**Compact package transformer substation, 6/0.4 kV**

**Who and why**
- Power suppliers to cold, remote settlements and work sites need a complete substation that arrives ready to connect.
- Mid-priced; 60 a year.

**Duty**
- 400 kVA, 50 Hz, outdoors, continuous.
- Incoming: three single-core 6 kV cables from below.
- Outgoing: four 400 V circuits of 160 A, from below, with energy metering.
- 6 kV side: 60 kV impulse; 20 kA fault for one second.

**Site and transport**
- Stands on existing foundations, 2140 x 3500 mm over the bearing edge.
- At most 2.55 m wide (road limit), 4.4 m long and 2.6 m high, doors shut.
- Lifted complete: at most 4.5 t.
- −60 to +40 °C; snow 2 kN/m²; IP23.
- Meter and 400 V breakers stay above −10 °C in the coldest weather while the supply is on.

**Use and safety**
- Worked by one person, by hand, with at most 300 N.
- 6 kV parts can be reached only after their circuit is switched off and earthed.
- The supplier's upstream switch releases a key when locked off. Our incoming side may be earthed only with that key.
- Any liquid that leaks from the equipment is caught inside.
- The transformer can be exchanged on site without opening the roof. Crews bring a trolley with rails at 660 mm gauge.

**Our works**
- We build switchgear, transformers and welded steel enclosures.
- No dedicated press tools for large sheet parts.

---

**Fitting three rooms on 3.5 metres**

The foundation settles the layout. A walk-in station needs about 800 mm of standing room in front of each switchboard, which makes it some 4.7 m long. So nobody goes inside: the 6 kV gear faces one gable, the 400 V gear the other, and both are worked through full-width doors. The transformer sits between them. At one end, it would send one set of bars through the other voltage's room; in the middle, each set passes straight through its own partition.

The body is 3600 x 2240 mm. The transformer bay takes 1406 mm of its length, and each end room holds 800 mm deep switchgear. The 6 kV cubicles are 1796 mm high and slide in under a header 1847 mm above the floor.

A concrete shell loses on weight. Roof and floor alone, 80 mm thick, weigh 2 x 8.1 m² x 0.08 m x 2400 kg/m³ = 3.1 t, and the electrical equipment adds about 2 t. I choose a welded steel frame with insulated panels hung outside it.

**Hanging it from four corners**

The long base members are 120 x 60 x 8 channels. I take 1430 kg for the transformer, bearing 330 mm either side of the middle, and 2500 kg for the rest. Each channel then sees 3.5 kN x 1.42 m + 12.3 kN x 3.5 m / 8, about 10.4 kN m. The weakest place is the door bolt's hole in the sill's top flange, near midspan, where about 53 cm³ remains: 195 MPa. S235 would leave too little for a jerk of the crane, so these two channels are S355. The corner posts carry the lifting lugs and have 6 mm walls; the inner posts have 3. The slings need a spreader frame longer and wider than the roof.

**Keeping the cold out and the heat moving**

Walls are 0.6 mm galvanised skins bonded to rigid foam, 50 mm in all. Doors are 2 mm steel trays filled with ceramic fibre board. The wall panels' bolt holes are 12 mm for M6, and foam seals fill the 6 mm joints, so a welded frame that strays a little still takes its panels.

The transformer loses about 5.4 kW. It breathes through louvres in its doors and four larger ones in the opposite wall, with baffles behind those. Door louvres have winter flaps; the wall louvres stay open, so only the end rooms are kept closed. A 1500 W convector warms the 400 V room. I estimate its loss at 26 W/K, which gives 58 K of lift.

**A transformer that rolls out**

Ordinary cast-resin transformers are rated to −25 °C, so I use a sealed oil one. Its corrugated tank both cools the oil and flexes as it swells. With 26 low-voltage turns and 676 on the rated high-voltage tap, 6000 / 676 x 26 x √3 gives 399.7 V. The stepped core has 239 cm² of steel and runs at 231 / (4.44 x 50 x 26 x 0.0239) = 1.67 T.

It is 830 mm across its fins and 1369 mm high over the bushings. It leaves sideways on rollers at 660 mm gauge, through a gateway with more than 1.2 m clear. The bars to it have slotted holes, to take up where it stands. Under it, the base itself is the oil tray.

**Switching 6 kV by hand**

Ordinary gas-filled switchgear is rated to −25 or −40 °C, so I build air-insulated switches. Poles stand 200 mm apart on cast epoxy insulators 120 mm high. Each pole of a load switch has twin copper blades, pressed on their contact by a spring squeezed 5.5 mm at 25 N/mm, about 135 N.

A blade moved slowly by hand would hold an arc. The lever therefore charges a toggle spring while lost motion keeps the blades shut; past dead centre the spring throws them. Arcing blades part last, inside acrylic chutes whose walls give off quenching gas. The hand follows up the spring, so the lever cannot show "off" with the blades still shut. Pole cranks and blade arms are laminate, which keeps the earthed shaft away from live copper.

Access follows a mechanical chain:
- A bar between the two levers lets the earthing switch close only with the load switch open.
- A rim on the earthing lever blocks the cubicle door until 87 of its 90 degrees. A pawl then holds the lever down while the door is open.
- The earthed feeder frees the key to the transformer's gate, which returns it only when shut and bolted.
- The supplier's key frees the incomer's earthing lever.

Busbars above may still be live, so a laminate screen roofs the space behind each cubicle door. Its slit is 20 mm wide, which lets a finger through; it must be narrowed to less than the 12.5 mm of IP2X.

**The 400 V side**

Current runs through a disconnector, a main breaker and metering transformers to four 160 A breakers. The 50 x 6 copper bars carry 577 / 300 = 1.9 A/mm². The panel's front opens only with the disconnector off, and a clear shroud covers the inlet bars that remain live. Lights, socket and heater are fed ahead of the main breaker, so they survive its tripping. The price is six short feeds protected only by the 6 kV fuses; they are double-insulated and tied clear of the bars.

**Making sixty a year**

Sheet parts are laser cut or punched, then folded on the brake, and the wall skins' shallow ribs are rolled in with a standard wheel tool; the frame is sawn tube and channel. That needs no large dies, but it asks for simple bends and corner reliefs. Copper and aluminium bars are cut, drilled and bent. The 6 kV cable plate is aluminium, because single-core cables would heat a steel one. The switchgear's insulators are cast in resin round their inserts, and coils are wound in house. Breakers, fuses, meter, locks, glands, lamps and tank fittings are bought.

Assembly starts with the welded frame. The 6 kV switchboard and 400 V panel slide in from the gables and then get their doors, and the transformer rolls in from the side. The gate and the kiosk's doors follow, then the baffles, through the still open rear wall. The ceiling cables are laid before the wall panels close the sides, and the roof sheets follow. The gable lamps and the light switch are connected last.

**Check against the brief**

- Foundation: met, 2140 x 3500 mm.
- Size: met. About 2.36 m wide and 3.92 m long over the roof, against 2.55 and 4.4; 2.32 m high, or 2.48 m on its transport stands, against 2.6.
- Mass: met on estimate. My budget is 3.7 t with oil; the pieces may add up to nearly 4 t, of the 4.5 allowed. Weigh the first one.
- Price: not costed.
- Tooling: met; the large sheet parts need no press tools of their own.
- Cable entries and metering: met. Three grommets lie under the incomer and four under the 400 V panel, which holds the meter.
- 400 kVA and four circuits: not shown yet. The copper carries 1.9 A/mm² in the panel's bars, 160 / 120 = 1.3 in the breakers' tails and 577 / 200 = 2.9 in the coil bars under oil; oil and air temperatures to be tested at +40 °C.
- Impulse and 20 kA: to be tested. I keep 90 mm to earth and 100 between phases. With a broken toggle spring the hand opens the blades to only about 90 mm, against 205 normally. An isolating gap at 7.2 kV must bear 70 kV, more than 90 mm is good for, so the hand's own stroke must be lengthened before release.
- −60 °C operation: to be tested. The 400 V room should hold about −2 °C, but it cools whenever the supply fails. The frame's steel still needs a grade that stays tough in that cold, and the oil one that still flows.
- IP23: guard slots are 10 mm wide; spray to be tested.
- Snow: to be tested. Between corner jambs alone, the eave purlin on the side without doors would span 3.5 m: 0.61 N/mm gives 930 N m and about 200 MPa, and it would sag onto the wall panels. So brackets of 50 x 20 flat bar on the two inner posts there carry it: its longest span is 1.46 m and the stress 200 x (1.46 / 3.5)² = 35 MPa. Each bracket bears about 850 N at 50 mm from its post, 43 N m or 13 MPa. The cost is notches in two wall panels, which the eave fascia covers.
- Hand force: to be tested. I estimate 120 N on the load switch, 220 with dry contacts, and under 250 on the earthing switch; the feeder's second set of earthing blades comes on top of that.
- Supplier's key: met; the incomer's earthing lever stays locked without it.
- Access: missed in one case. The interlocks demand switching off and earthing first, but the feeder is earthed below its fuses, so behind a blown fuse the upper clip is isolated but not earthed. It must be discharged before it is touched. The feeder needs a second set of earthing blades, for the upper fuse bars, coupled to the first. Their place has to be worked out, and so has the hand force, which they raise.
- Leaks: to be tested. The tray holds 342 litres against 332 of oil, so it must stand level and be kept free of water. The 10 litres to spare are only 3 mm of depth; a higher rim has to be worked out. The last tenth of the oil would also stand above the threads of four wall bolts in the rear channel, so these go in with oil-proof thread sealant.
- Exchange: met. Gate open, bars, earth lead and two chocks off, and it rolls out at 660 mm gauge.

The model below still lacks the feeder's extra earthing blades, the longer hand stroke, the narrower screen slit, the higher tray rim and the cold-proof grades of steel and oil. It can't be released for building until they are in.

design.py (build123d, millimetres) builds the pieces and their assembly, and ends with product, the parts list, where each made piece names the folder of its shop programs. Its other words: bodies: what moves as one, the first standing still; joins: how the copies of a body hold; joints: a tree, each at 0 in the pose drawn; stops: copies that meet at the end of a range; loops: pins that close a linkage; followers: pushed along until they touch; springs: their two ends; order: each copy with the way it comes from, and how far; show: about six seconds of the product at work; bends: pressed aside as the other moves; carries: the load of its use; yearly: how many are made in a year; spec: the ratings, loads, sizes and flows of such a product; tools: tool points with their payload; harnesses: wires and cables with their ends, holds and runs, cut to length; fills: oil, gas, sand, potting or vacuum in a vessel, not drawn. Part 1 of 9:

FILE: design.py
"""Package transformer substation, 400 kVA, 6/0.4 kV: an insulated kiosk with the HV, transformer and LV rooms in line."""

from collections import defaultdict
from contextlib import contextmanager
from math import atan2, ceil, cos, degrees, dist, hypot, radians, sin, tan

from build123d import *


def polar(radius, angle, centre=(0, 0)):
    return centre[0] + radius * cos(radians(angle)), centre[1] + radius * sin(radians(angle))


def row(count, pitch):
    """Evenly spaced places about zero."""
    return [(k - (count - 1) / 2) * pitch for k in range(count)]


def grid(us, vs):
    return [(u, v) for u in us for v in vs]


def span(size, centre=0):
    return centre - size / 2, centre + size / 2


S235, S355, DC01, GALVANISED = "mild steel S235", "structural steel S355", "steel DC01", "galvanised steel DX51D"
COPPER, ALUMINIUM = "copper ETP", "aluminium 1350"
GREY, DARK, LIGHT, ZINC = "#8f9193 paint", "#46484b paint", "#cfd1cc paint", "zinc steel"
RED, YELLOW, TANK_GREY, FOAM, BROWN = "#c0281e paint", "#f0d018 paint", "#6f7d84 paint", "#d8c98a plastic", "#7a3520 plastic"
PAPER = "#b98d4f plastic"
UP, DOWN, RIGHT, LEFT, BACK, FRONT = (0, 0, 1), (0, 0, -1), (1, 0, 0), (-1, 0, 0), (0, 1, 0), (0, -1, 0)
BOTH = (-1, 1)

# Ratings
KVA, HV_VOLTS, LV_VOLTS, HZ = 400, 6000, 400, 50
HV_AMPS, LV_AMPS = [round(1000 * KVA / volts / 3 ** 0.5, 1) for volts in (HV_VOLTS, LV_VOLTS)]

# Fasteners, by thread diameter
CLEAR = {4: 4.5, 5: 5.5, 6: 6.6, 8: 9, 10: 11, 12: 13.5, 16: 17.5, 20: 21}
PITCH = {4: 0.7, 5: 0.8, 6: 1, 8: 1.25, 10: 1.5, 12: 1.75, 16: 2, 20: 2.5}
FLATS = {4: 7, 5: 8, 6: 10, 8: 13, 10: 16, 12: 18, 16: 24, 20: 30}
HEAD_H = {5: 3.5, 6: 4, 8: 5.3, 10: 6.4, 12: 7.5, 16: 10, 20: 12.5}
NUT_H = {4: 3.2, 5: 4.7, 6: 5.2, 8: 6.8, 10: 8.4, 12: 10.8, 16: 14.8, 20: 18}
CONICAL = {6: (14, 1.5), 8: (18, 2), 10: (23, 2.5), 12: (29, 3)}  # washer: diameter, thickness
SEALING_WASHER_T = 2  # as squeezed
PILOT = {4.2: 3.2, 4.8: 3.7}
RIVET_D, RIVET_HOLE = 4, 4.2

# Kiosk
HALF_W, LENGTH, WALL, WALL_H, SLOPE = 1120, 3600, 50, 2000, 7
MID_Y, FRAME_X, FALL = LENGTH / 2, HALF_W - WALL, tan(radians(SLOPE))
STAND, STAND_T, STAND_L, STAND_AT, STAND_TURN = 80, 4, 170, (1040, 70), 35
BASE_Z, BASE_H, BASE_T = 2 * STAND, 120, 5
BEAM_W, BEAM_T = 60, 8  # the two channels that run the whole length
DECK_Z, FLOOR_T = BASE_Z + BASE_H, 3
FLOOR_Z, WALL_Z = DECK_Z + FLOOR_T, BASE_Z + 70
EAVE_Z = WALL_Z + WALL_H
RIDGE_Z = EAVE_Z + HALF_W * FALL
POST, TUBE_T, TUBE_R, RAFTER_H, JAMB = 50, 3, 5, 60, 80
CORNER_POST_T, CORNER_POST_R = 6, 9  # the corner posts carry the lifting lugs
CLEAR_X, POST_X, TOE_X = FRAME_X - POST, FRAME_X - POST / 2, FRAME_X - BEAM_W
END_SPAN, SIDE_SPAN, DOOR_GAP = 1037, 720, 3  # hinge axis to the middle of the doorway
BAY = 2 * (SIDE_SPAN - END_SPAN + CLEAR_X)
BAY_Y = MID_Y - BAY / 2
ROOM_L, ROOM_MID = BAY_Y - WALL - 2 * POST, (BAY_Y + WALL) / 2
POST_YS = (WALL + POST / 2, BAY_Y - POST / 2)
HEADER_Z, TOP_RAIL_Z = 2130, 2186
PARTITION_T, TRAY_T, TRAY_R = 2, 2, 4
GAUGE, BEARER_H, BEARER_T, RAIL_W, RAIL_H, OIL_HOLE = 660, 100, 4, 60, 30, 20
CABLE_PLATE, CABLE_PLATE_T, CABLE_RIM, GROMMET_HOLE = (600, 220), 3, 30, 63.3  # gland hole M63
CABLE_BOLTS = grid(span(CABLE_PLATE[0] - CABLE_RIM), span(CABLE_PLATE[1] - CABLE_RIM))
FLOOR_PAN, FLOOR_PAN_T, FLOOR_PAN_R, FLOOR_WOOL = (2 * TOE_X - 2, ROOM_L - 2), 1, 3, 50
GROMMET_XS, HV_CABLE_AT, LV_CABLE_AT = row(4, 130), (-400, 870), (0, 460)
HV_GROMMET_XS, CABLE_CLEAT_XS = row(3, 195), row(8, 65)
CABLE_SUPPORT, CABLE_SUPPORT_T, CABLE_SUPPORT_BACK, NEUTRAL_EARTH_AT = (700, 100), 4, 42, (480, 600)
LUG_D, LUG_EYE, LUG_T, LUG_AT, LUG_TURN = 60, 36, 12, (996, 8, 194), 45
EARTH_TAB_Y, EARTH_TAB_Z, EARTH_TAB, EARTH_BOLT_Z = 230, 184, (40, 68, 66, 4), 22  # width, reach, height, thickness

# Walls and gables
SKIN_T, GROOVE_PITCH, GROOVE_W, GROOVE_H, GROOVE_L, GROOVE_R = 0.6, 105, 16, 2, 1880, 4
PANEL_GAP, PANEL_SEAL = 6, (9, 49)  # the joint at each edge of a panel, and the free thickness and the depth of its seal
PANEL_ROOM = MID_Y - SIDE_SPAN - DOOR_GAP - JAMB - WALL  # between the jambs
PANEL_W, PANEL_H = PANEL_ROOM - 2 * PANEL_GAP, WALL_H - 6
PANEL_Y, BAY_PANEL_W = WALL + PANEL_ROOM / 2, MID_Y - WALL - PANEL_ROOM - PANEL_GAP / 2
BAY_PANEL_XS = span(BAY_PANEL_W + PANEL_GAP)
PURLIN_BRACKET_T, BRACKET_NOTCH, BRACKET_NOTCH_XS = 20, (60, 18), span(2 * (MID_Y - POST_YS[1] - BAY_PANEL_XS[1]))  # the notches end behind the eave fascia
PANEL_BOLT, PANEL_HOLE, PANEL_SCREW_IN, PANEL_SCREW_ZS = 6, 12, 149, (266, TOP_RAIL_Z)
TRIM_T, CORNER_LEGS, CORNER_H, CORNER_RIVET_ZS = 1, (20, 100), 1940, (100, 680, 1260, 1840)
GABLE_T, GABLE_Z, GABLE_X, GABLE_SEAM = 1.5, 2150, HALF_W - JAMB, 2
GABLE_SCREWS = [(x, RIDGE_Z - abs(x) * FALL - 44) for x in (-917, -190, 190, 917)]
DRIP_Z, DRIP_FLANGE, DRIP_OUT, DRIP_DROP = 2193, 18, 55, 26
SIDE_DRIP_Z, SIDE_DRIP_DROP, EAVE_LEG = 2186, 22, 30
END_DRIP_RIVETS = row(25, 85)
RAKE_LEGS, RAKE_L, RAKE_MID, RAKE_RIVETS = (20, 32), 1038, 525, row(3, 395)
LAMP, LAMP_Z, LAMP_SCREWS = (182, 84), 2245, span(166)
VISOR, VISOR_Z, VISOR_RIVETS = (226, 45, 19), 2306, row(3, 87)
SWITCH_Y, SWITCH_Z, SWITCH_BOX, SWITCH_SCREWS = PANEL_Y - 3.5 * GROOVE_PITCH, 1100, (64, 38, 72), span(54)
HOOD_W, HOOD_Z, HOOD_RIVETS = 110, 1158, row(4, 30)
EARTH_SIGN_D, EARTH_SIGN_AT, SIGN_T, WIRE_HOLE = 80, (270, 337), 1, 12
VENT, VENT_SLATS, VENT_RIM, VENT_ZS, SHORT_GROOVE_L = (500, 435), 15, 30, span(1300, WALL_H / 2), 740  # behind the transformer
VENT_FRAME, VENT_SLOT, VENT_SLOTS = [size + 2 * VENT_RIM for size in VENT], (10, 140), grid(row(36, 14), row(3, 146))
BAFFLE_D, BAFFLE_H, BAFFLE_FALL, BAFFLE_LIP, BAFFLE_PAST = 200, 440, 20, 20, 240  # its shut edge lies so far past the louvres' middle

# Roof, measured down the slope from the ridge and up from the soffit
ROOF_OVER, ROOF_RUN, CEILING_T, PURLIN, PURLIN_T, ROOF_T = 160, 1160, 1, 45, 2, 0.8
RIB_R, EAVE_R, CAP_R = 12, 5, 25  # the long bends are rounder
ROOF_L, ROOF_H = LENGTH + 2 * ROOF_OVER, CEILING_T + PURLIN
PURLIN_L, PURLIN_PITCH = ROOF_L - 4, 537
PURLIN_XS = [ROOF_RUN - TRIM_T - PURLIN / 2 - k * PURLIN_PITCH for k in (2, 1, 0)]
RIB_PITCH, RIB_H, RIB_TOP, RIB_FOOT, SHEET_RIBS, SHEET_RUN = 250, 40, 36, 70, 7, (10, 1176)
SHEET_W = SHEET_RIBS * RIB_PITCH
ROOF_SCREW_YS, VERGE_UNDER = row(2, 4 * RIB_PITCH), 40
VERGE_OVER, VERGE_UPSTAND = ROOF_L / 2 - SHEET_W - RIB_TOP / 2, 20
CAP_HALF, CAP_SEAT, CAP_RISE, CAP_RIVET_X, CAP_RIVET_YS = 174, 148, 116, 161, row(2, 5 * RIB_PITCH)
CLOSURE_HALF, CLOSURE_IN, CLOSURE_RETURN = 170, 30, 60
ROOM_LAMP_X, END_LAMP_X, END_LAMP_Y = 850, 550, MID_Y - 215
ROOM_LAMP_PLACES = ((END_LAMP_X, -END_LAMP_Y, 90), (ROOM_LAMP_X, 0, 180), (END_LAMP_X, END_LAMP_Y, 90))  # HV, transformer, LV; each is turned with its glands along its cables
VERGE_RIVET_IN = 15
CAP_TOOTH_CLEAR = 3
SOFFIT_HALF, SOFFIT_YS, SOFFIT_RIVET = 50, (VERGE_UNDER - ROOF_OVER + 1, -RAKE_LEGS[0] - 1), (30, -80)

# Doors. A leaf's pieces are drawn about the middle of its face; places along it count from the meeting line.
LEAF_Z, LEAF_H, LEAF_D, LEAF_T, LINER_T, WOOL_RELIEF, RELIEF_W = 238, 1906, 45, 2, 1.2, 4, 24
LEAF_MID = LEAF_Z + LEAF_H / 2
DOOR_SWING, SIDE_AJAR, LV_AJAR = 110, 20, 106
HINGE_D, HINGE_HALF, HINGE_PIN, HINGE_PIN_L, HINGE_WASHER, HINGE_ZS = 32, 77, 18, 45, 2, (603, 1777)
FLAG_W, FLAG_H, FLAG_T = 52, 74, 4
HINGE_OUT, HINGE_BORE_L = HINGE_D / 2 + FLAG_T, HINGE_PIN_L + 3
LOUVRE, LOUVRE_ZS, LOUVRE_T, SLATS, SLAT_FOLD, SLAT_WEB, SLAT_R = 375, (720, 1655), 1.5, 13, 50, 5, 3
GRILLE = LOUVRE + 25
GUARD_SLOT, GUARD_SLOTS = (10, 121), grid(row(30, 12.5), row(3, 124))
FLAP, FLAP_T, FLAP_HINGE_L, FLAP_HINGE_D, FLAP_DROP = 410, 1.5, 200, 10, 215
FLAP_SWING = 25  # the gap round an open flap is larger than the slots behind the louvre
HANDLE_IN, HANDLE_Z, HANDLE_L, HANDLE_W, HANDLE_OUT, HANDLE_T, GRIP_L, GRIP_D = 63, 1466, 226, 20, 42, 2.5, 138, 14
HANDLE_RIVETS = (-102, -88, 88, 102)
COVER_STRIP, COVER_T, COVER_NIB, COVER_NIB_ZS = (-27, 15), 3, (5, 12), row(25, 76)
HASP_XS, HASP_Z, HASP_H, HASP_D, HASP_T, EYE_X, EYE_T, EYE_H = (-72, 20), 1290, 76, 42, 2, -34, 6, 36
EYE_TAB = 20
LOCK_IN, LOCK_Z, LOCK_BARREL, LOCK_ROSE, LOCK_THROW, LOCK_BAR_YS = 45, 1192, 22, 42, 30, (LEAF_D + 0.5, LEAF_D + 12.5)
SHOOT_IN, SHOOT_D, SHOOT_HOLE, SHOOT_THROW, SHOOT_CLEAR = 90, 12, 14, 25, 17
SHOOT_DRAW = 0.7  # the holes lie so much further in than the bolts, which keeps the leaf on its seal
TRIANGLE_SIDE, TRIANGLE_Z, ROOM_PLATE, ROOM_PLATE_Z = 184, 1296, (282, 105), 1191
SIGN_RIVET_XS, SIGN_RIVET_ZS = row(3, 133), span(89)
TRIANGLE_RIVETS = [polar(82, 90 + 120 * k, (0, TRIANGLE_SIDE / 2 * tan(radians(30)))) for k in range(3)]
STAY_LEAF, STAY_FRAME, STAY_V, STAY_W, STAY_T, STAY_LUG_T, LINK_PIN, STAY_PIN = 110, 360, 95, 30, 5, 8, 10, 12  # from the hinge axis
STAY_DROP, STAY_HEAD, STAY_FOOT, STAY_KEYHOLE, STAY_LUG_W = 13, 18, 32, 205, 100
STAY_LUG_Z = HEADER_Z - STAY_DROP + (STAY_T + 1) / 2
SEAL_W, SEAL_T = 12, 8
GATE_Y, GATE_ZS, GATE_GAP, GATE_KNUCKLE_UP, GATE_SLOT, GATE_SLOTS = 255, (308, 2080), 3, 650, (10, 380), grid(row(45, 26), row(4, 410))  # behind the transformer's doors
KICK_T, KICK_ZS, OIL_NOTCH, TRANSOM_Z = 3, (BASE_Z + TRAY_T, DECK_Z - BEAM_T + RAIL_H), (100, 10), HEADER_Z + 10  # under and over the gate
GATE_Z, GATE_H, TALL_DOOR_R = sum(GATE_ZS) / 2, GATE_ZS[1] - GATE_ZS[0], 3

# HV cubicles, from the middle of the front's foot
CUBICLE_W, CUBICLE_D, CUBICLE_H, CUBICLE_T, CUBICLE_FLANGE, CUBICLE_Y = 800, 800, 1790, 2, 36, 290
FOOT_IN, FOOT_YS, BUS_WINDOW, SHACKLE_HOLE, SHACKLE_IN = 22, (100, 700), (600, 206), 22, 45
RELIEF_SLOT, RELIEF_SLOTS = (10, 160), grid(row(43, 17), [695])
SCREW_IN, COUPLING_Z, RAIL_BOLT_Y, CUBICLE_TOP_T, DOOR_TAB_T = 12, 1520, 19, 6, 8
FLANGE_XS, FRONT_SCREW_ZS = span(CUBICLE_W - 2 * SCREW_IN), (*span(640, CUBICLE_H / 2), *span(1600, CUBICLE_H / 2))
OPENING, OPENING_AT, DOOR_LAP, DOOR_D, DOOR_T, PANE, PANE_UP, CUBICLE_SWING = (620, 890), (-30, 565), 20, 20, 1.5, (260, 140), 200, 90
KNUCKLE_D, KNUCKLE_L, KNUCKLE_LAP, KNUCKLE_UP, CAM_LOCK_X, CAM_LOCK_D = 16, 60, 10, 330, 285, 22
SCREEN_Z, SCREEN_T, SCREEN_SLIT, SCREEN_TAB = 1012, 8, 20, (12, 40)
SCREEN_TAB_YS, STAGGERED_TAB_YS = span(480, CUBICLE_D / 2), span(640, CUBICLE_D / 2)
POLE_PITCH, TONGUE_X, POLE_CRANK_T = 200, 28, 16
POLE_XS = [x - TONGUE_X / 2 for x in row(3, POLE_PITCH)]
JAW_Z, PIVOT_Z, EARTH_Z, OUTLET_Z, SWITCH_RAIL, SWITCH_RAIL_Y = 1390, 1060, 590, 420, (30, 50, 4), 720
RAIL_ZS, SWITCH_RAIL_L, CABLE_END_Z = (JAW_Z, PIVOT_Z, EARTH_Z), CUBICLE_W - 2 * CUBICLE_T, 480
INSULATOR_H, INSULATOR_D, SHED_D, INSERT_L, INSERT_TAP = 120, 50, 76, 24, 20
BAR_W, HV_BAR_T, BAR_END = 50, 5, (20, 60)  # bar end 50
BAR_BACK = SWITCH_RAIL_Y - INSULATOR_H
BAR_FACE = BAR_BACK - HV_BAR_T
BUS_YS, BUS_Z, CROSSING_Z = (560, 390, 220), CUBICLE_H - INSULATOR_H - HV_BAR_T, 1550
CONTACT_T, CONTACT_L, CONTACT_OUT, PIVOT_OUT = 6, 40, 65, 45
LEAD_IN_NOSE, LEAD_IN_ANGLE, LEAD_IN_L, LEAD_IN_MILL = 3, 30, 45, 8
LEAD_IN_DEPTH = (LEAD_IN_MILL - LEAD_IN_NOSE) / 2 / tan(radians(LEAD_IN_ANGLE))
KNIFE_W, KNIFE_T, KNIFE_L, KNIFE_LINK, KNIFE_BOLT, LINK_RIVET, ARC_TIP = 30, 5, 370, 165, 10, 8, (357, 455)
KNIFE_PACK, JAW_BOLT_AT, EARTH_BOLT_AT = CONTACT_T + 2 * KNIFE_T, 300, 160
KNIFE_PIP_D, KNIFE_PIP_H, KNIFE_PIP_AT = 8, 2.7, 138
CONTACT_SPRING_D, CONTACT_WIRE, CONTACT_COILS, CONTACT_FREE, CONTACT_FITTED = 15, 2, 3, 19.5, 14
CHUTE, CHUTE_R, CHUTE_Z, CHUTE_SCREWS, CHUTE_TAP = (42, 240, 70), 3, PIVOT_Z + 402, [(11, 14), (11, 40)], 18
CHUTE_SLOT, CHUTE_MOUTH, ARC_CONTACT, ARC_CONTACT_T, ARC_RAMP, ARC_SET = (TONGUE_X - 8, TONGUE_X + 3, 57), 17, (140, 6, 54), 0.8, 20, 6
CHUTE_MOUTH_DEPTH = CHUTE_MOUTH / 2 / tan(radians(LEAD_IN_ANGLE))
SHAFT_D, SHAFT_Y, SHAFT_Z, EARTH_SHAFT_Y, EARTH_KNIFE_L, THROW = 25, 700, PIVOT_Z + KNIFE_LINK, 350, 205, 90
CHEEK_X, CHEEK_T, CHEEK_W, BUSH_D, BUSH_NOSE, DRIVE_X, CRANK_T, ROD_T, KNIFE_ARM_T = 337, 8, 190, 32, 8, 352.5, 10, 8, 5
POLE_CRANK, POLE_CRANK_AT, DRIVE_CRANK, TOGGLE_CRANK, SPRING_ANCHOR, SPRING_PIN, SPRING_X = 100, 280, 60, 100, 122, 16, 378
CRANK_SLACK, KNIFE_SLACK, KNIFE_DRIVEN, QUICK_HUB_D, KEEPER_PIN_L = 35, 21, 28, 66, 32  # lost motion in degrees: from the load switch's drive to its shaft, and from the shaft to its knives
QUICK_CRANK, QUICK_SWING, ROD_KNEE = 49, 120, (40, 20)  # the short crank swings through the slack and 85 degrees of the shaft; the rod dips under the shaft's end
HUB_D, CRANK_PIN, BUFFER_D, BUFFER_L = SHAFT_D + 22, 6, 30, 12
EARTH_HUB_D, EARTH_HUB_BORE = SHAFT_D + 20, SHAFT_D + 0.15
BUFFER_AT, KEEPER_X = polar(BUFFER_D - 1, -THROW / 2, polar(55, 90 - THROW / 2)), DRIVE_X + (CRANK_T + CRANK_PIN) / 2 + 0.3
SPRING_D, SPRING_WIRE, SPRING_COILS, SPRING_FREE, HOOK_GROOVE = 34, 5.6, 24, 186, (13, 6.5)  # groove: diameter, width
LEVER_Y, LEVER_L, LEVER_W, LEVER_DISC, LEVER_NOTCH, LEVER_PIN, LEVER_LUG = 62, 350, 30, 100, 9, 12, 18
LEVER_SPRING, PADLOCK_AT, PADLOCK_HOLE, QUADRANT, LEVER_SLOT = (25, 0.7, 1, 1), 112, 10, (34, 196), 250  # quadrant: reach, height
LEVER_PITCH, STRUT_W, BRACKET_TAB, INTERLOCK_D, INTERLOCK_PLAY, GUIDE_D, GUIDE_WALL = SHAFT_Z - EARTH_Z, 50, 40, 10, 1, 16, 2.5
BRACKET_X, SPINE_W, GUIDE_L = DRIVE_X - CRANK_T, 126, LEVER_PITCH - LEVER_DISC - 4
DOOR_TAB_UP, CATCH_D, CATCH_L, CATCH_R, CATCH_ANGLE = 130, 10, 28, 38, 25  # from the earthing lever's pivot, with the lever down
CATCH_SEAT = CATCH_D - 0.02  # reamed for a press fit
DOOR_TOE_ZS, LATCH_R, LATCH_GAP = (-6, 14), 95, 11  # the toe of the door's tab, and the earthing lever's rim that passes in front of it
PAWL_L, PAWL_W, PAWL_TAIL, PAWL_LIFT = 186, 16, 12, 10
PAWL_AT, PAWL_X = polar(PAWL_L, CATCH_ANGLE + 90, polar(CATCH_R, CATCH_ANGLE, (LEVER_Y, 0))), BRACKET_X - (CRANK_T + ROD_T + 1) / 2
KEY_CASE, KEY_BARREL, KEY_BOLT, KEY_THROW, KEY_HOLE_AT = (38, 39, 14), 20, 10, 19, 32  # case: side, and depth before and behind the bolt
CATCH_TONGUE, CATCH_TONGUE_UP = (16, 18, 4), 12  # of the gate's lock: width, depth in the case, thickness
KEY_PLACES = {hand: polar(KEY_HOLE_AT, 180 + hand * THROW / 2, (LEVER_Y, 0)) for hand in BOTH}  # the incomer's lever is locked up, the feeder's down
EARTHING_X, SIDE_BOND_Z, REAR_BOSS_AT = 292, 150, (330, 560)  # the earth bosses of a cubicle
FUSE_L, FUSE_D, FUSE_CAP, FUSE_OUT, FUSE_Z, CLIP_T = 292, 70, (45, 33), 50, 817.5, 1.5  # HV fuse 292
CLIP_ZS, CLIP_PIP, CLIP_PIP_AT = span(FUSE_L + FUSE_CAP[1], FUSE_Z), 4, (11, 10)
WALL_BUSHING_HOLE, WALL_BUSHING_BOLTS, WALL_BUSHING_FLANGE, ROD_D, ROD_STUD, RISER_Z = 80, span(124), 16, 25, 24, 1500
BUSHING_PLATE, BAR_SLOT = (520, 170, 8), 10  # the slots in the link bars take up where the transformer stands
HV_FLOOR_SCREWS = [(side * CUBICLE_W / 2 + x, CUBICLE_Y + y) for side in BOTH for x, y in grid(span(CUBICLE_W - 2 * FOOT_IN)[:1 + (side > 0)], FOOT_YS)]

# Transformer, from the middle between its rails
WHEEL_D, WHEEL_W, WHEEL_BASE, AXLE_D, FORK_T, FORK_TOP, SKID, SKID_L = 120, 40, 660, 20, 6, 146, (50, 100, 5), 760
CHOCK_W, CHOCK_XS, CHOCK_ZS, CHOCK_BOLT_X = 25, (30, 80, 160), (30, 130), WHEEL_BASE / 2 + 105  # from the axle: jaws, back, heel; heights of heel and top
FIN_T, FIN_GAP, FIN_PITCH, FIN_RIM, FIN_END, LONG_FINS, SHORT_FINS = 1.2, 6, 45, 10, 30.8, (23, 200), (9, 110)  # count and depth
TANK_L, TANK_W = [2 * FIN_END + (count - 1) * FIN_PITCH + FIN_GAP + 2 * FIN_T for count, _ in (LONG_FINS, SHORT_FINS)]
TANK_H, TANK_PLATE_T, RIM_W, RIM_T, DRAIN_D, DRAIN_Z = 900, 6, 50, 12, 22, 24
DRAIN_FINS, DRAIN_Y = (SHORT_FINS[0] - 2, SHORT_FINS[1]), 35 - TANK_W / 2  # the drain stands beside the fins
GASKET_SHEET, GASKET_T, BOND_Y = 4, 3.2, 150  # free and squeezed
RIM_R, COVER_GASKET_T, GASKET_STOP = 12, 5, (10, 4)
TANK_Z = FORK_TOP + SKID[0] + TANK_PLATE_T
COVER_Z = TANK_Z + TANK_H + RIM_T + GASKET_STOP[1] + TANK_PLATE_T
COVER_BOLTS = grid(row(8, (TANK_L + 54) / 7), span(TANK_W + 54)) + grid(span(TANK_L + 54), span((TANK_W + 54) / 3))
CORE_STEPS, LIMB_PITCH, LIMB_H, CORE_FOOT, CORE_SHEET = ((180, 60), (150, 116), (115, 150), (70, 176)), 335, 420, 17, 0.3  # packets: width, stack
CORE_PAD = (70, CORE_STEPS[0][1], 20)  # free; the active part's weight squeezes it to the height of the core's foot
LIMB_XS, YOKE_H, CORE_T = row(3, LIMB_PITCH), CORE_STEPS[0][0], CORE_STEPS[-1][1]
YOKE_Z = (LIMB_H + YOKE_H) / 2
CORE_Z = TANK_Z + CORE_FOOT + YOKE_H + LIMB_H / 2
COIL_H, HV_COIL_H = 370, 340  # the shorter HV winding stays 15 under the LV leads; its test at 25 kV needs 10
LV_COIL, COIL_BARRIER, HV_COIL, END_RING = (200, 240), (248, 256), (264, 320), (194, 326)  # bore and outside
CORE_CIRCLE, DUCT_STRIPS, DUCT_STRIP_W, DUCT_PAPER, DUCT_PLAY, OIL_GROOVE, OIL_GROOVE_ANGLES = 190, 16, 8, 0.5, 2, (30, 8), (0, 45, 90, 135)
CLAMP, CLAMP_L, CLAMP_BOLT_X, TIE_AT, TIE_L, HANGER_D, HANGER_TAP = (50, 120, 5), 1030, 450, (490, 118), 700, 30, 30
HANGER_L = COVER_Z - TANK_PLATE_T - CORE_Z - LIMB_H / 2 - CLAMP[1]
YOKE_BOARD_T, LEAD_CLEAT, LEAD_CLEAT_YS, LEAD_CLEAT_BOLTS, LEAD_Y = 2, (890, 10), (95, 205), grid(span(500), TIE_AT[1:]), 180
CLAMP_Y, CLAMP_TOP, CLAMP_SPACER = CORE_T / 2 + YOKE_BOARD_T, LIMB_H / 2 + CLAMP[1], (20, 3)
CLAMP_DRAW = 1.2  # the spacers are so much shorter than the yoke with its boards
HV_BUSHING_XS, HV_BUSHING_Y, HV_HOLE, HV_STUDS = row(3, POLE_PITCH), -105, 74, [polar(123 / 2, 45 + 90 * k) for k in range(4)]  # tank hole 24/250, which serves 12 kV too
COVER_STUDS = [(x + u, HV_BUSHING_Y + v) for x in HV_BUSHING_XS for u, v in HV_STUDS]
HV_TAIL, HV_FLANGE, HV_TOP, HV_SEAT, RING_T = -70, 23, 180, 210, 6
HV_HEAD, LV_HEAD, HV_THREAD_L, LV_THREAD_L = (24, 6), (40, 10), 57, 44  # of the bushings' stems
HV_STEM_TOP, LV_STEM_OUT, HV_PLAIN_BORE, LV_PLAIN_BORE = HV_SEAT + 35, 46, 18, 8  # the threads end 8 and 2 above the porcelain, inside the plain bore of cap and flag: room for 3% of its length
HV_FLATS, LV_FLATS, KEY_SLOT_DEPTH = 16, 26, 5  # the flats of a stem's head lie in a slot of the porcelain
STEM_SEAL_CORD, STEM_SEAT_W, STEM_SEAT_H, STEM_GUIDE = 5, 4, 7, (0.3, 8)  # the O-ring round a stem, its seat in the porcelain, and play and length of the bore that centres the stem
LV_BUSHING_XS, LV_BUSHING_Y, LV_HOLE, LV_TAIL, LV_TOP, FLAG_L, TERMINAL_T = row(4, 150), 115, 45, -32, 60, 120, 20  # tank hole 1/630
TAP_AT, TAP_STEP, GAUGE_AT, RELIEF_AT, FILLER_AT, FITTING_HOLE, FITTING_PITCH = (390, -60), 30, (-390, -90), (-390, 90), (390, 115), 30, 1.5
THERMOMETER_AT, DIAL_D, DIAL_TICK = (390, 42), 104, (38, 50, 0.6, 0.3)  # tick: from and to radius, width, depth
TAP_D, TAP_TERMINALS_D, TAP_GASKET, TAP_DECK_ZS, FITTING_BORE = 110, 126, (40, 70), (-40, -64, -88), 22
LV_TURNS, LV_FOIL, HV_TURNS, HV_WIRE = 26, (COIL_H, 0.55), 710, 3.15
LEAD_GAP, LEAD_BAR, TAP_LEAD_ZS, OIL_LITRES = 70, (26, 8, 12), row(6, 16), 332
HV_LEAD_D, TAP_LEAD_D, DELTA_LEAD_XS, TAP_LEAD_XS = 6, 18, [-205, 130, 205], [TAP_AT[0] + x for x in row(3, 30)]
DELTA_LEAD_ZS, DELTA_LEAD_IN, TAP_RUN_ZS, TAP_TERMINAL_XS = (-110, -145, -195), 28, (106, 70), row(6, 14)
BATTEN_XS, BATTEN_T, BATTEN_OUT, BATTEN_TENON = span(LIMB_PITCH), 10, 200, (150, 180)
CLEAT_MID, CLEAT_TOP, OVER_CORE = CLAMP_TOP + LEAD_CLEAT[1] / 2, CLAMP_TOP + LEAD_CLEAT[1], COVER_Z - CORE_Z
COIL_BAR, STRAP, CONNECTOR_R = (25, 8), (40, 6), 18  # the LV leads: 2.9 and 2.4 A/mm2
START_Y, STAR_Z, STRAP_Z = 156, CLEAT_TOP + 35, CLEAT_TOP + 82  # the star lies inside and under the phases
START_XS, FINISH_XS = [[x + beside for x in LIMB_XS] for beside in span(LEAD_GAP / 2)]

# LV panel, from the middle of its front's foot, as seen from its doors
BOARD_W, PLATE_Y, PLATE_ZS, PAD_Y, LV_BAR_T, TAIL_W, TAIL_T = 1200, 100, (320, CUBICLE_H - 6), 70, 6, 20, 6
MAIN_X, MAIN_PITCH, FEEDER_XS, FEEDER_PITCH = LV_BUSHING_XS[1], 70, (-400, -260, 110, 250), 35
MAIN_XS = [MAIN_X + x for x in row(3, MAIN_PITCH)]
INLET_XS, INLET_Z, INLET_Y = MAIN_XS + LV_BUSHING_XS[3:], DECK_Z + COVER_Z + LV_TOP + TERMINAL_T - FLOOR_Z, 900
LV_LINK_L = MID_Y - CUBICLE_Y - INLET_Y + BAR_W - (LV_BUSHING_Y + FLAG_L - sum(BAR_END))
# width, height, pole pitch, terminal bolt
ISOLATOR, MAIN_BREAKER, FEEDER_BREAKER = (225, 200, MAIN_PITCH, 10), (225, 226, MAIN_PITCH, 10), (112, 176, FEEDER_PITCH, 8)
ISOLATOR_Z, MAIN_Z, FEEDER_Z, DEVICE_D, NOSE, TOGGLE_SWING, TERMINAL_IN = 1480, 1170, 460, 96, (70, 80), 30, 18
CT_ZS, LV_BUS_ZS, LV_BUS_XS, STANDOFF_H, PEN_Y, PEN_Z = (1020, 965, 1020), (820, 740, 660), (-510, 360), 60, 260, 250
PEN_FACE, PEN_SCREW_XS, PEN_EARTH_X = PEN_Y + 40 - LV_BAR_T, [465 + x for x in row(4, 30)], 340
METER_AT, METER, TEST_BLOCK_AT, RAIL_AT, RAIL_L = (340, 1380), (170, 74, 260), (340, 1140), (-373, 1400), 200
CT_H, TEST_BLOCK_H, TEST_BLOCK_D, TEST_BLOCK_OUT, MODULE_H = 40, 68, 36, 68, 88
HEATER, HEATER_AT, HEATER_LIFT, HEATER_FOOT = (110, 640, 400), (835, 310), 60, (210, 40, 3)  # on the floor beside the panel
HEATER_BOLTS = list(zip(span(180), span(500)))
HEATER_FLOOR_SCREWS = [(HEATER_AT[0] + x, CUBICLE_Y + HEATER_AT[1] + y) for x, y in HEATER_BOLTS]
MODULES = {"QF1": ("Auxiliary breaker", -90), "QF2": ("Auxiliary breaker", -72), "QF3": ("Auxiliary breaker", -54), "SK1": ("Thermostat", -27), "XS1": ("Service socket", 14), "FU1": ("Meter fuse holder", 64)}
FRONT_HINGE_ZS, FRONT_FOOT, FRONT_LOCK_IN, TONGUE_SLOT, ISOLATOR_NOSE = span(1300, CUBICLE_H / 2), 8, 28, (5, 80), (90, 66)
FRONT_LIP, FRONT_VENT, FRONT_VENTS = 20, (6, 70), grid(row(41, 20), (120, CUBICLE_H - 70))
INLET_PLATE, INLET_PLATE_X, INLET_PLATE_SCREWS = (540, 140, 8), 40, grid(span(510), span(110))
INLET_OVER_Z, SHROUD_T, SHROUD_R, SHROUD_FLANGE, SHROUD_ZS = 1660, 2, 3, 25, (ISOLATOR_Z + 45, PLATE_ZS[1])
SHROUD_W = ISOLATOR[0] + 2 * (SHROUD_R + SHROUD_T)
SHROUD_SCREWS = grid(span(SHROUD_W + SHROUD_FLANGE + 5), [sum(SHROUD_ZS) / 2])
RISE_Y, CLEAT_Z, CLEAT_L, CLEAT_T, CLEAT_BOLTS, KEEPER_D = 170, 1330, 270, 20, span(240), 25
RAIL_OUT, DIN_RAIL_H, TOGGLE_Y = 30, 7.5, -75
LV_FLOOR_SCREWS = [(x, CUBICLE_Y + y) for x, y in grid(span(BOARD_W - 2 * FOOT_IN), FOOT_YS)]

# Wires and cables. Those in air have silicone insulation for 300/500 V, which stays supple at -60 C; those under oil are wrapped in crepe paper.
PHASE_COLOURS, NEUTRAL_COLOUR, EARTH_COLOUR = ("brown", "black", "grey"), "blue", "green-yellow"
LIGHT_MM2, POWER_MM2, FEED_MM2, DOOR_BOND_MM2, TANK_BOND_MM2, EARTHING_MM2 = 1.5, 2.5, 4, 6, 70, 120  # 120 bears 20 kA for a second
HV_LEAD_MM2 = 10  # 2.2 A/mm2
LAMP_AMPS, LIGHTS_AMPS, HEATER_AMPS, SOCKET_AMPS, CT_AMPS, METER_AMPS, HV_COIL_AMPS = 0.06, 0.3, 6.5, 10, 5, 0.02, round(HV_AMPS / 3 ** 0.5, 1)
CABLE_DS = {2: 7.6, 3: 8, 4: 8.8}  # over the sheath, by the number of cores
FEED_LOOM_DS, CT_LOOM_D, RETURN_LOOM_D = (14, 10), 12, 9
WIRE_LEAD, FEED_LEAD = 22, 26  # from a terminal to its wire's first bend
BREAKOUT, LUG_AXIS = 18, 2.5  # from a wire's last bend to where it joins its loom, and from a lug's seat to its wire's axis

# Bonds: the free length of each, and where its studs stand
LEAF_BOND_L, LEAF_STUD_IN, LEAF_STUD_Z, SILL_STUD_Y, SILL_LUG_TURN = 430, 60, 600, 78, 15  # turned into the room, the lug keeps the loop off the leaf
LOW_BOND_L, LOW_STUD_IN, LOW_STUD_Z, LOW_SILL_STUD = 345, 130, DECK_Z + 16, (150, 95)  # those of the transformer's leaves pass under the gate
CUBICLE_BOND_L, CUBICLE_STUD_AT, CUBICLE_FLOOR_STUD = 430, (-290, 300), (-250, 90)
FRONT_BOND_L, FRONT_STUD_AT, FRONT_FLOOR_STUD = 320, (-540, 200), (-490, 50)
GATE_BOND_L, GATE_STUD_IN, PARTITION_STUD_OUT, GATE_STUD_Z = 280, 60, 25, 800  # from the hinge axis
SHAFT_BOND_L, SWITCHBOARD_BOND_L, NEUTRAL_BOND_L, TANK_BOND_L = 700, 245, 300, 430

# What holds the wiring
GLAND_THREAD, GLAND_PITCH, GLAND_HOLE, GLAND_FLATS, GLAND_H, GLAND_TAIL, GLAND_BORE, LOCKNUT_H = 20, 1.5, 20.3, 24, 24, 10, 9, 4  # gland M20
SMALL_GLAND_D, SMALL_GLAND_L, ENTRY_H = 19, 20, 10  # M16, on lamps, boxes and the heater; its axis lies so far off the ceiling
MOUTH_D, MOUTH_L, FERRULE_OUT, CORE_PITCH = 5, 8, 5, 6  # a terminal's wire entry, the ferrule's collar before it, and the poles in lamps and boxes
BRIDGE_L, BRIDGE_SPAN, BRIDGE_W, BRIDGE_H, BRIDGE_T, TIE_SLOT, TIE_SLOT_PITCH = 40, 16, 10, 5.5, 1, (7, 3), 12
WIRE_X, WIRE_Z = 843, 2170  # the partitions' glands, plumb under the line of the lighting cable
JUNCTION_BOX, JUNCTION_WALL, JUNCTION_EAR_T, JUNCTION_BLOCK, JUNCTION_GLAND_X, JUNCTION_SCREWS = (120, 90, 40), 2.5, 10, (56, 26, 20), 15, list(zip(span(90), span(114)))
JUNCTION_X, LAMP_CHAMBER, LAMP_BLOCK, SWITCH_CHAMBER = ROOM_LAMP_X - JUNCTION_GLAND_X, (60, 62, 18), (26, 14), (36, 48, 26)
TIE_PITCH, TIE_RAIL_TIES, TIE_RAIL_END, TIE_RAIL_H, TIE_RAIL_LIP = 150, {"Long": 4, "Short": 2}, 16, 12, (7, 8, 6)
TIE_RAIL_FOOT, TIE_RAIL_WEB, TIE_RAIL_EDGE = 28, 13, 5  # from the cable's line
TRUNK_RAIL_YS, GABLE_RAIL_X, SUPPLY_RAIL_X = (330, 1155), 230, 660  # on the ceiling, from its middle and from the ridge
TRUNKING, WALL_TRUNKING_L, WALL_TRUNKING_Z = 16, 870, 1645
DUCT, DUCT_WALL, DUCT_SLOT, DUCT_SLOT_PITCH, DUCT_RIVET_IN, DUCT_RIVET_PITCH = 25, 1.2, 6, 12.5, 50, 500
LEVEL_DUCT_L, SHORT_DUCT_L, DUCT_FOOT_Z, LEVEL_DUCT_Z, SHORT_DUCT_ZS = 1070, 300, 340, 900, {-1: 1540, 1: 1000}  # left, over the rail; right, under the test block
UPRIGHT_DUCT_X, SHORT_DUCT_X = (LEVEL_DUCT_L + DUCT) / 2, (LEVEL_DUCT_L - SHORT_DUCT_L) / 2
UPRIGHT_DUCT_LS = {side: z + 20 - DUCT_FOOT_Z for side, z in SHORT_DUCT_ZS.items()}
FRONT_LANE, MIDDLE_LANE, BACK_LANE = [PLATE_Y - out for out in (18.5, 13, 9.5)]  # in the ducts
STRIP, STRIP_PITCH, STRIP_Y, LIGHT_STRIP_AT, HEATER_STRIP_AT = (50, 46, 46), 10, 70, (-463, 1640), (470, 480)
HEATER_GLAND_AT, HEATER_CHAMBER = (PLATE_Y - CABLE_DS[3] / 2, 120), (36, 50)
FEED_SCREW_XS, FEED_SCREW_Z, FEED_LOOM_ZS, CT_LOOM_Z, RETURN_TIE_AT = span(24), 1360, (1303, 1275), 925, (180, 190)
FEED_TIES, CT_TIES, HEATER_TIE = grid((-262, -398), FEED_LOOM_ZS[1:]), grid((140, 205), [SHORT_DUCT_ZS[1]]), (HEATER_STRIP_AT[0], 345)
MODULE_TERMINAL_Y, THERMOSTAT_XS, SOCKET_XS, FUSE_POLE_XS = -17.5, span(18), row(3, 14), row(3, 17.8)
CT_TERMINAL_XS, CT_TERMINAL_Y, TEST_POLE_XS, TEST_POLE_Y, METER_POLE_Y = span(24), -31, row(11, 14), -12, -50


# ---------------------------------------------------------------- Features that the pieces share
PIECES = {}


def made(name, material, finish, **more):
    """Enters a piece that the shop makes in the parts list."""
    def enter(function):
        PIECES[name] = {"folder": function.__name__.removeprefix("make_"), "material": material, "finish": finish, **more}
        return function
    return enter


def bought(name, sold_as, *looks, **more):
    """Enters a bought unit in the parts list, with its material, finish and grams."""
    def enter(function):
        PIECES[name] = {"bought": sold_as, **dict(zip(("material", "finish", "grams"), looks)), **more}
        return function
    return enter


def thread(d, start, end, male=False, pitch=None):
    return {"male": male, "d": d, "pitch": pitch or PITCH[d], "from": start, "to": end}


def tapped(d, mouths, way, depth):
    return [thread(d, mouth, tuple(Vector(mouth) + Vector(way) * depth)) for mouth in mouths]


def outline(points, radius=0):
    with BuildSketch() as sketch:
        Polygon(*points, align=None)
        if radius:
            fillet(sketch.vertices(), radius)
    return sketch.sketch


def oblong(width, height, radius=0, at=(0, 0), wall=0):
    with BuildSketch() as sketch:
        with Locations(at):
            for less, mode in [(0, Mode.ADD)] + [(wall, Mode.SUBTRACT)] * bool(wall):
                if radius > less:
                    RectangleRounded(width - 2 * less, height - 2 * less, radius - less, mode=mode)
                else:
                    Rectangle(width - 2 * less, height - 2 * less, mode=mode)
    return sketch.sketch


def link(start, end, width):
    """A bar with round ends about two points."""
    with BuildSketch() as sketch:
        with Locations(((start[0] + end[0]) / 2, (start[1] + end[1]) / 2)):
            SlotCenterToCenter(dist(start, end), width, rotation=degrees(atan2(end[1] - start[1], end[0] - start[0])))
    return sketch.sketch


def circles(d, *centres):
    with BuildSketch() as sketch:
        with Locations(*(centres or [(0, 0)])):
            Circle(d / 2)
    return sketch.sketch

def slots(width, height, centres):
    """Upright slots with round ends."""
    with BuildSketch() as sketch:
        with Locations(*centres):
            SlotOverall(height, width, rotation=90)
    return sketch.sketch


def arc_slot(radius, start, sweep, width, centre=(0, 0)):
    with BuildSketch() as sketch:
        with BuildLine(mode=Mode.PRIVATE):
            arc = CenterArc(centre, radius, start, sweep)
        SlotArc(arc, width)
    return sketch.sketch


def sector(radius, start, end):
    with BuildSketch() as sketch:
        with BuildLine():
            CenterArc((0, 0), radius, start, end - start)
            Polyline(polar(radius, end), (0, 0), polar(radius, start))
        make_face()
    return sketch.sketch


def hexagon(flats):
    with BuildSketch() as sketch:
        RegularPolygon(flats / 2, 6, major_radius=False)
    return sketch.sketch


def channel(flange, web, wall, lying=False):
    """A channel with the middle of its back at the origin, open to the right, or upward if lying."""
    half = [(0, web / 2), (flange, web / 2), (flange, web / 2 - wall), (wall, web / 2 - wall)]
    points = half + [(u, -v) for u, v in half[::-1]]
    return outline([p[::-1] for p in points] if lying else points[::-1])


def folded(points, t, radius=None):
    """The section of bent sheet: points run along one face, and the metal lies to their left. The inside radius is t unless one is given, or one for each bend."""
    radii = radius if isinstance(radius, list) else [radius or t] * (len(points) - 2)
    ways = [(Vector(b) - Vector(a)).normalized() for a, b in zip(points, points[1:])]
    lefts = [Vector(-w.Y, w.X) for w in ways]
    mitres = [lefts[0], *[(a + b) / (1 + a.dot(b)) for a, b in zip(lefts, lefts[1:])], lefts[-1]]
    other = [Vector(p) + m * t for p, m in zip(points, mitres)]
    turns_left = [a.cross(b).Z > 0 for a, b in zip(ways, ways[1:])]
    with BuildSketch() as sketch:
        with BuildLine():
            FilletPolyline(*points, radius=[r + t * left for r, left in zip(radii, turns_left)])
            FilletPolyline(*other, radius=[r + t * (not left) for r, left in zip(radii, turns_left)])
            Line(points[0], other[0])
            Line(points[-1], other[-1])
        make_face()
    return sketch.sketch


def pad(axis, sketch, start, end, mode=Mode.ADD):
    """Extrudes a sketch along X, Y or Z from start to end. Its coordinates are (y, z), (x, z) or (x, y)."""
    plane, way = {"X": (Plane.YZ, RIGHT), "Y": (Plane.XZ, BACK), "Z": (Plane.XY, UP)}[axis]
    extrude(Pos(Vector(way) * min(start, end)) * (plane * sketch), amount=abs(end - start), dir=way, mode=mode)


def pocket(axis, sketch, start=-4000, end=4000):
    pad(axis, sketch, start, end, Mode.SUBTRACT)


def trim(axis, sketch):
    pad(axis, sketch, -4000, 4000, Mode.INTERSECT)


def drill(axis, d, centres=((0, 0),), start=-4000, end=4000):
    pocket(axis, circles(d, *centres), start, end)


def block(xs, ys, zs, mode=Mode.ADD):
    pad("Z", oblong(abs(xs[1] - xs[0]), abs(ys[1] - ys[0]), at=(sum(xs) / 2, sum(ys) / 2)), *zs, mode)


def turned(profile, radius=0):
    """Revolves a profile of (radius, z) about Z."""
    revolve(Plane.XZ * outline(profile, radius), Axis.Z)


def ring(bore, outside, bottom, top):
    with BuildPart() as body:
        pad("Z", circles(outside), bottom, top)
        drill("Z", bore)
    return body.part


def tray(width, height, depth, t, radius=None):
    """A face at y = 0 with four flanges folded back, and relieved corners."""
    for axis, size, length in (("Z", width, height), ("X", height, width)):
        path = [(-size / 2, depth), (-size / 2, 0), (size / 2, 0), (size / 2, depth)]
        pad(axis, folded(path if axis == "Z" else [p[::-1] for p in path[::-1]], t, radius), *span(length - 2 * (t + (radius or t))))


# ---------------------------------------------------------------- Standard parts
def make_bolt(d, length):
    with BuildPart() as bolt:
        pad("Z", hexagon(FLATS[d]), 0, HEAD_H[d])
        pad("Z", circles(d), -length, 0)
    return bolt.part


def make_joint_bolt(d, length):
    """Its origin is under the captive conical washer, which keeps the pressure on a bar joint."""
    across, t = CONICAL[d]
    with BuildPart() as bolt:
        turned([(0, t - length), (d / 2, t - length), (d / 2, 0), (across / 2, 0), (across / 2, 0.8 * t), (FLATS[d] / 2, t), (0, t)])
        pad("Z", hexagon(FLATS[d]), t, t + HEAD_H[d])
    return bolt.part


def make_nut(d):
    with BuildPart() as nut:
        pad("Z", hexagon(FLATS[d]), 0, NUT_H[d])
        drill("Z", d)
    return nut.part


def collar_nut(d):
    across, t = CONICAL[d]
    with BuildPart() as nut:
        turned([(0, 0), (across / 2, 0), (across / 2, 0.8 * t), (FLATS[d] / 2, t), (0, t)])
        pad("Z", hexagon(FLATS[d]), t, t + NUT_H[d])
        drill("Z", d)
    return nut.part


@bought("Joint nut", "hexagon nut M12 with captive conical washer 29 x 3", "bolt steel 23MnB4", ZINC, 28, threads=tapped(12, [(0, 0, 0)], UP, CONICAL[12][1] + NUT_H[12]))
def make_joint_nut():
    return collar_nut(12)


def make_screw(d, length):
    with BuildPart() as screw:
        turned([(0, -length), (d / 2, -length), (d / 2, 0), (0.95 * d, 0), (0.95 * d, 0.35 * d), (0.6 * d, 0.75 * d), (0, 0.75 * d)])
    return screw.part


def make_stud(d, length):
    with BuildPart() as stud:
        pad("Z", circles(d), -length, 0)
    return stud.part


def sealed_screw(d, length, across):
    """Its origin is under the captive washer, whose rubber face seals on the sheet and round the shank."""
    t = SEALING_WASHER_T
    with BuildPart() as screw:
        turned([(0, t - length), (d / 2, t - length), (d / 2, 0), (across / 2, 0), (across / 2, 0.7 * t), (d, t), (0, t)])
        pad("Z", hexagon(FLATS[round(d)]), t, t + HEAD_H[round(d)])
    return screw.part


@bought("Roofing screw", "hexagon self-tapping roofing screw 4.8 x 19 with bonded EPDM sealing washer 14", "bolt steel 23MnB4", ZINC, 5, threads=[thread(4.8, (0, 0, 0), (0, 0, -17), male=True, pitch=-1.6)])
def make_roofing_screw():
    return sealed_screw(4.8, 19, 14)


@bought("Panel bolt", "hexagon bolt M6 x 60 with bonded EPDM sealing washer 22", "bolt steel 23MnB4", ZINC, 17, threads=[thread(PANEL_BOLT, (0, 0, 0), (0, 0, -58), male=True)])
def make_panel_bolt():
    return sealed_screw(PANEL_BOLT, 60, 22)


@bought("Gable bolt", "hexagon bolt M6 x 60 with bonded EPDM sealing washer 16", "bolt steel 23MnB4", ZINC, 15, threads=[thread(PANEL_BOLT, (0, 0, 0), (0, 0, -58), male=True)])
def make_gable_bolt():
    return sealed_screw(PANEL_BOLT, 60, 16)


@bought("Weld nut", "hexagon weld nut DIN 929 M12", S235, "steel", 14, threads=tapped(12, [(0, 0, 0)], UP, NUT_H[12]))
def make_weld_nut():
    return make_nut(12)


@bought("Earth bolt", "ISO4017 M12x25", "stainless steel 304", "stainless")
def make_earth_bolt():
    return make_bolt(12, 25)


def earth_terminal(d):
    """A weld-on foot, and washers and a nut that hold one lug. It is capped while the steel is painted."""
    with BuildPart() as terminal:
        turned([(0, 0), (d + 7, 0), (d + 7, 0.4 * d), (d, 0.4 * d), (d, 0.7 * d), (d / 2, 0.7 * d), (d / 2, 1.1 * d), (d, 1.1 * d), (d, 1.4 * d), (d / 2, 1.4 * d), (d / 2, 2.7 * d), (0, 2.7 * d)])
        pad("Z", hexagon(FLATS[d]), 1.4 * d, 1.4 * d + NUT_H[d])
    return terminal.part


@bought("Earth stud", "weld-on earth stud M6, with washers and nut", S235, ZINC, 12)
def make_earth_stud():
    return earth_terminal(6)


@bought("Earth boss", "weld-on earth stud M12, with washers and nut", S235, ZINC, 90)
def make_earth_boss():
    return earth_terminal(12)


@bought("Cable gland", "cable gland M20 x 1.5 for cable 7 to 13, nickel-plated brass with silicone seal, IP68", "brass C360", "chrome", 35,
        threads=[thread(GLAND_THREAD, (0, 0, 0), (0, 0, -GLAND_TAIL), male=True, pitch=GLAND_PITCH)])
def make_cable_gland():
    with BuildPart() as gland:
        pad("Z", circles(GLAND_THREAD), -GLAND_TAIL, GLAND_H)
        fillet(gland.faces().sort_by(Axis.Z)[-1].edges(), 3)
        pad("Z", hexagon(GLAND_FLATS), 0, LOCKNUT_H)
        pad("Z", hexagon(GLAND_FLATS), 2 * LOCKNUT_H, GLAND_H - LOCKNUT_H)
        drill("Z", GLAND_BORE)
    return gland.part


@bought("Gland locknut", "locknut M20 x 1.5 for cable glands, nickel-plated brass", "brass C360", "chrome", 7, threads=[thread(GLAND_THREAD, (0, 0, 0), (0, 0, LOCKNUT_H), pitch=GLAND_PITCH)])
def make_gland_locknut():
    with BuildPart() as nut:
        pad("Z", hexagon(GLAND_FLATS), 0, LOCKNUT_H)
        drill("Z", GLAND_THREAD)
    return nut.part


@bought("Blind grommet", "blind grommet for hole 20, sheet 2, silicone", "silicone", "black rubber", 3)
def make_blind_grommet():
    with BuildPart() as grommet:
        r = GLAND_HOLE / 2
        turned([(0, CUBICLE_T), (r - 2.5, CUBICLE_T), (r - 2.5, -2), (r + 1, -2), (r + 1, 0), (r, 0), (r, CUBICLE_T), (r + 3, CUBICLE_T), (r + 3, CUBICLE_T + 2), (0, CUBICLE_T + 2)])
    return grommet.part


def small_gland(axis, centre, face, inside):
    """The gland that comes on a bought unit's face, with its bore through to the terminals' chamber."""
    end = face + SMALL_GLAND_L * face / abs(face)
    pad(axis, circles(SMALL_GLAND_D, centre), inside, end)
    drill(axis, GLAND_BORE, [centre], inside, end)


def wire_mouths(centres, z):
    """The wire entries of a device's terminals, in its top or its foot."""
    drill("Z", MOUTH_D, centres, *span(2 * MOUTH_L, z))


@bought("Wall sleeve", "collared cable sleeve 12 x 50, with a lip that grips and seals cable of 7.5 to 8", "PVC", "#a9aaa6 plastic", 4)
def make_wall_sleeve():
    with BuildPart() as sleeve:
        pad("Y", circles(WIRE_HOLE - 0.2), 0, WALL)
        pad("Y", circles(WIRE_HOLE + 8), WALL, WALL + 2)
        drill("Y", CABLE_DS[3])
        drill("Y", WIRE_HOLE - 3, end=WALL)
    return sleeve.part


def make_rivet(grip, d=RIVET_D):
    with BuildPart() as rivet:
        head = [(d / 2, 0), (0.875 * d, 0), (0.6 * d, 0.42 * d), (0, 0.6 * d)]
        turned([(r, -grip - z) for r, z in head[::-1]] + head)
    return rivet.part


# ---------------------------------------------------------------- Base and frame
def tube(width, height, wall=TUBE_T):
    return oblong(width, height, TUBE_R, wall=wall)


def panel_screws(width, centre=0):
    return span(width - 2 * PANEL_SCREW_IN, centre)


def under_roof(half, bottom):
    """The outline of a wall that reaches up to the soffit."""
    return outline([(-half, bottom), (half, bottom), (half, RIDGE_Z - half * FALL), (0, RIDGE_Z), (-half, RIDGE_Z - half * FALL)])


def upright(width, height, wall=TUBE_T, radius=TUBE_R):
    """A tube whose top is cut to the roof's slope, falling toward +x."""
    pad("Z", oblong(width, POST, radius, wall=wall), 0, height + width)
    trim("Y", outline([(-width, 0), (width, 0), (width, height - width * FALL), (-width, height + width * FALL)]))


def cross_tube(length, screw_xs=(), shoot=False):
    with BuildPart() as beam:
        pad("X", tube(POST, POST), *span(length))
        if screw_xs:
            drill("Y", PANEL_BOLT, grid(screw_xs, [0]), end=0)
        if shoot:
            drill("Z", SHOOT_HOLE, [(-SHOOT_IN, SHOOT_DRAW)], end=0)
    return beam.part


BAY_SCREW_XS = [x for middle in BAY_PANEL_XS for x in panel_screws(BAY_PANEL_W, middle)]
ROOM_SCREW_XS = panel_screws(PANEL_W, PANEL_Y - ROOM_MID)


def long_channel(more_screw_xs=()):
    """Along x from corner post to corner post, with its web at y = 0. It bears 10 kN m when the kiosk hangs on its lugs."""
    screw_xs = [x for side in BOTH for x in panel_screws(PANEL_W, side * (MID_Y - PANEL_Y))]
    pad("X", channel(BEAM_W, BASE_H, BEAM_T), *span(LENGTH - 2 * (WALL + POST)))
    drill("Y", PANEL_BOLT, grid([*screw_xs, *more_screw_xs], [PANEL_SCREW_ZS[0] - BASE_Z - BASE_H / 2]))


def shoot_hole():
    drill("Z", SHOOT_HOLE, [(-SHOOT_IN, POST / 2 + SHOOT_DRAW)], start=0)


@made("Stand tube", S235, "#6a6966 paint")
def make_stand_tube():
    with BuildPart() as stand:
        pad("X", tube(STAND, STAND, STAND_T), *span(STAND_L))
    return stand.part


@made("Cross channel", S235, GREY)
def make_cross_channel():
    with BuildPart() as beam:
        pad("X", channel(POST, BASE_H, BASE_T), *span(2 * CLEAR_X))
        shoot_hole()
    return beam.part


@made("Inner channel", S235, GREY)
def make_inner_channel():
    with BuildPart() as beam:
        pad("X", channel(POST, BASE_H, BASE_T), *span(2 * TOE_X))
    return beam.part
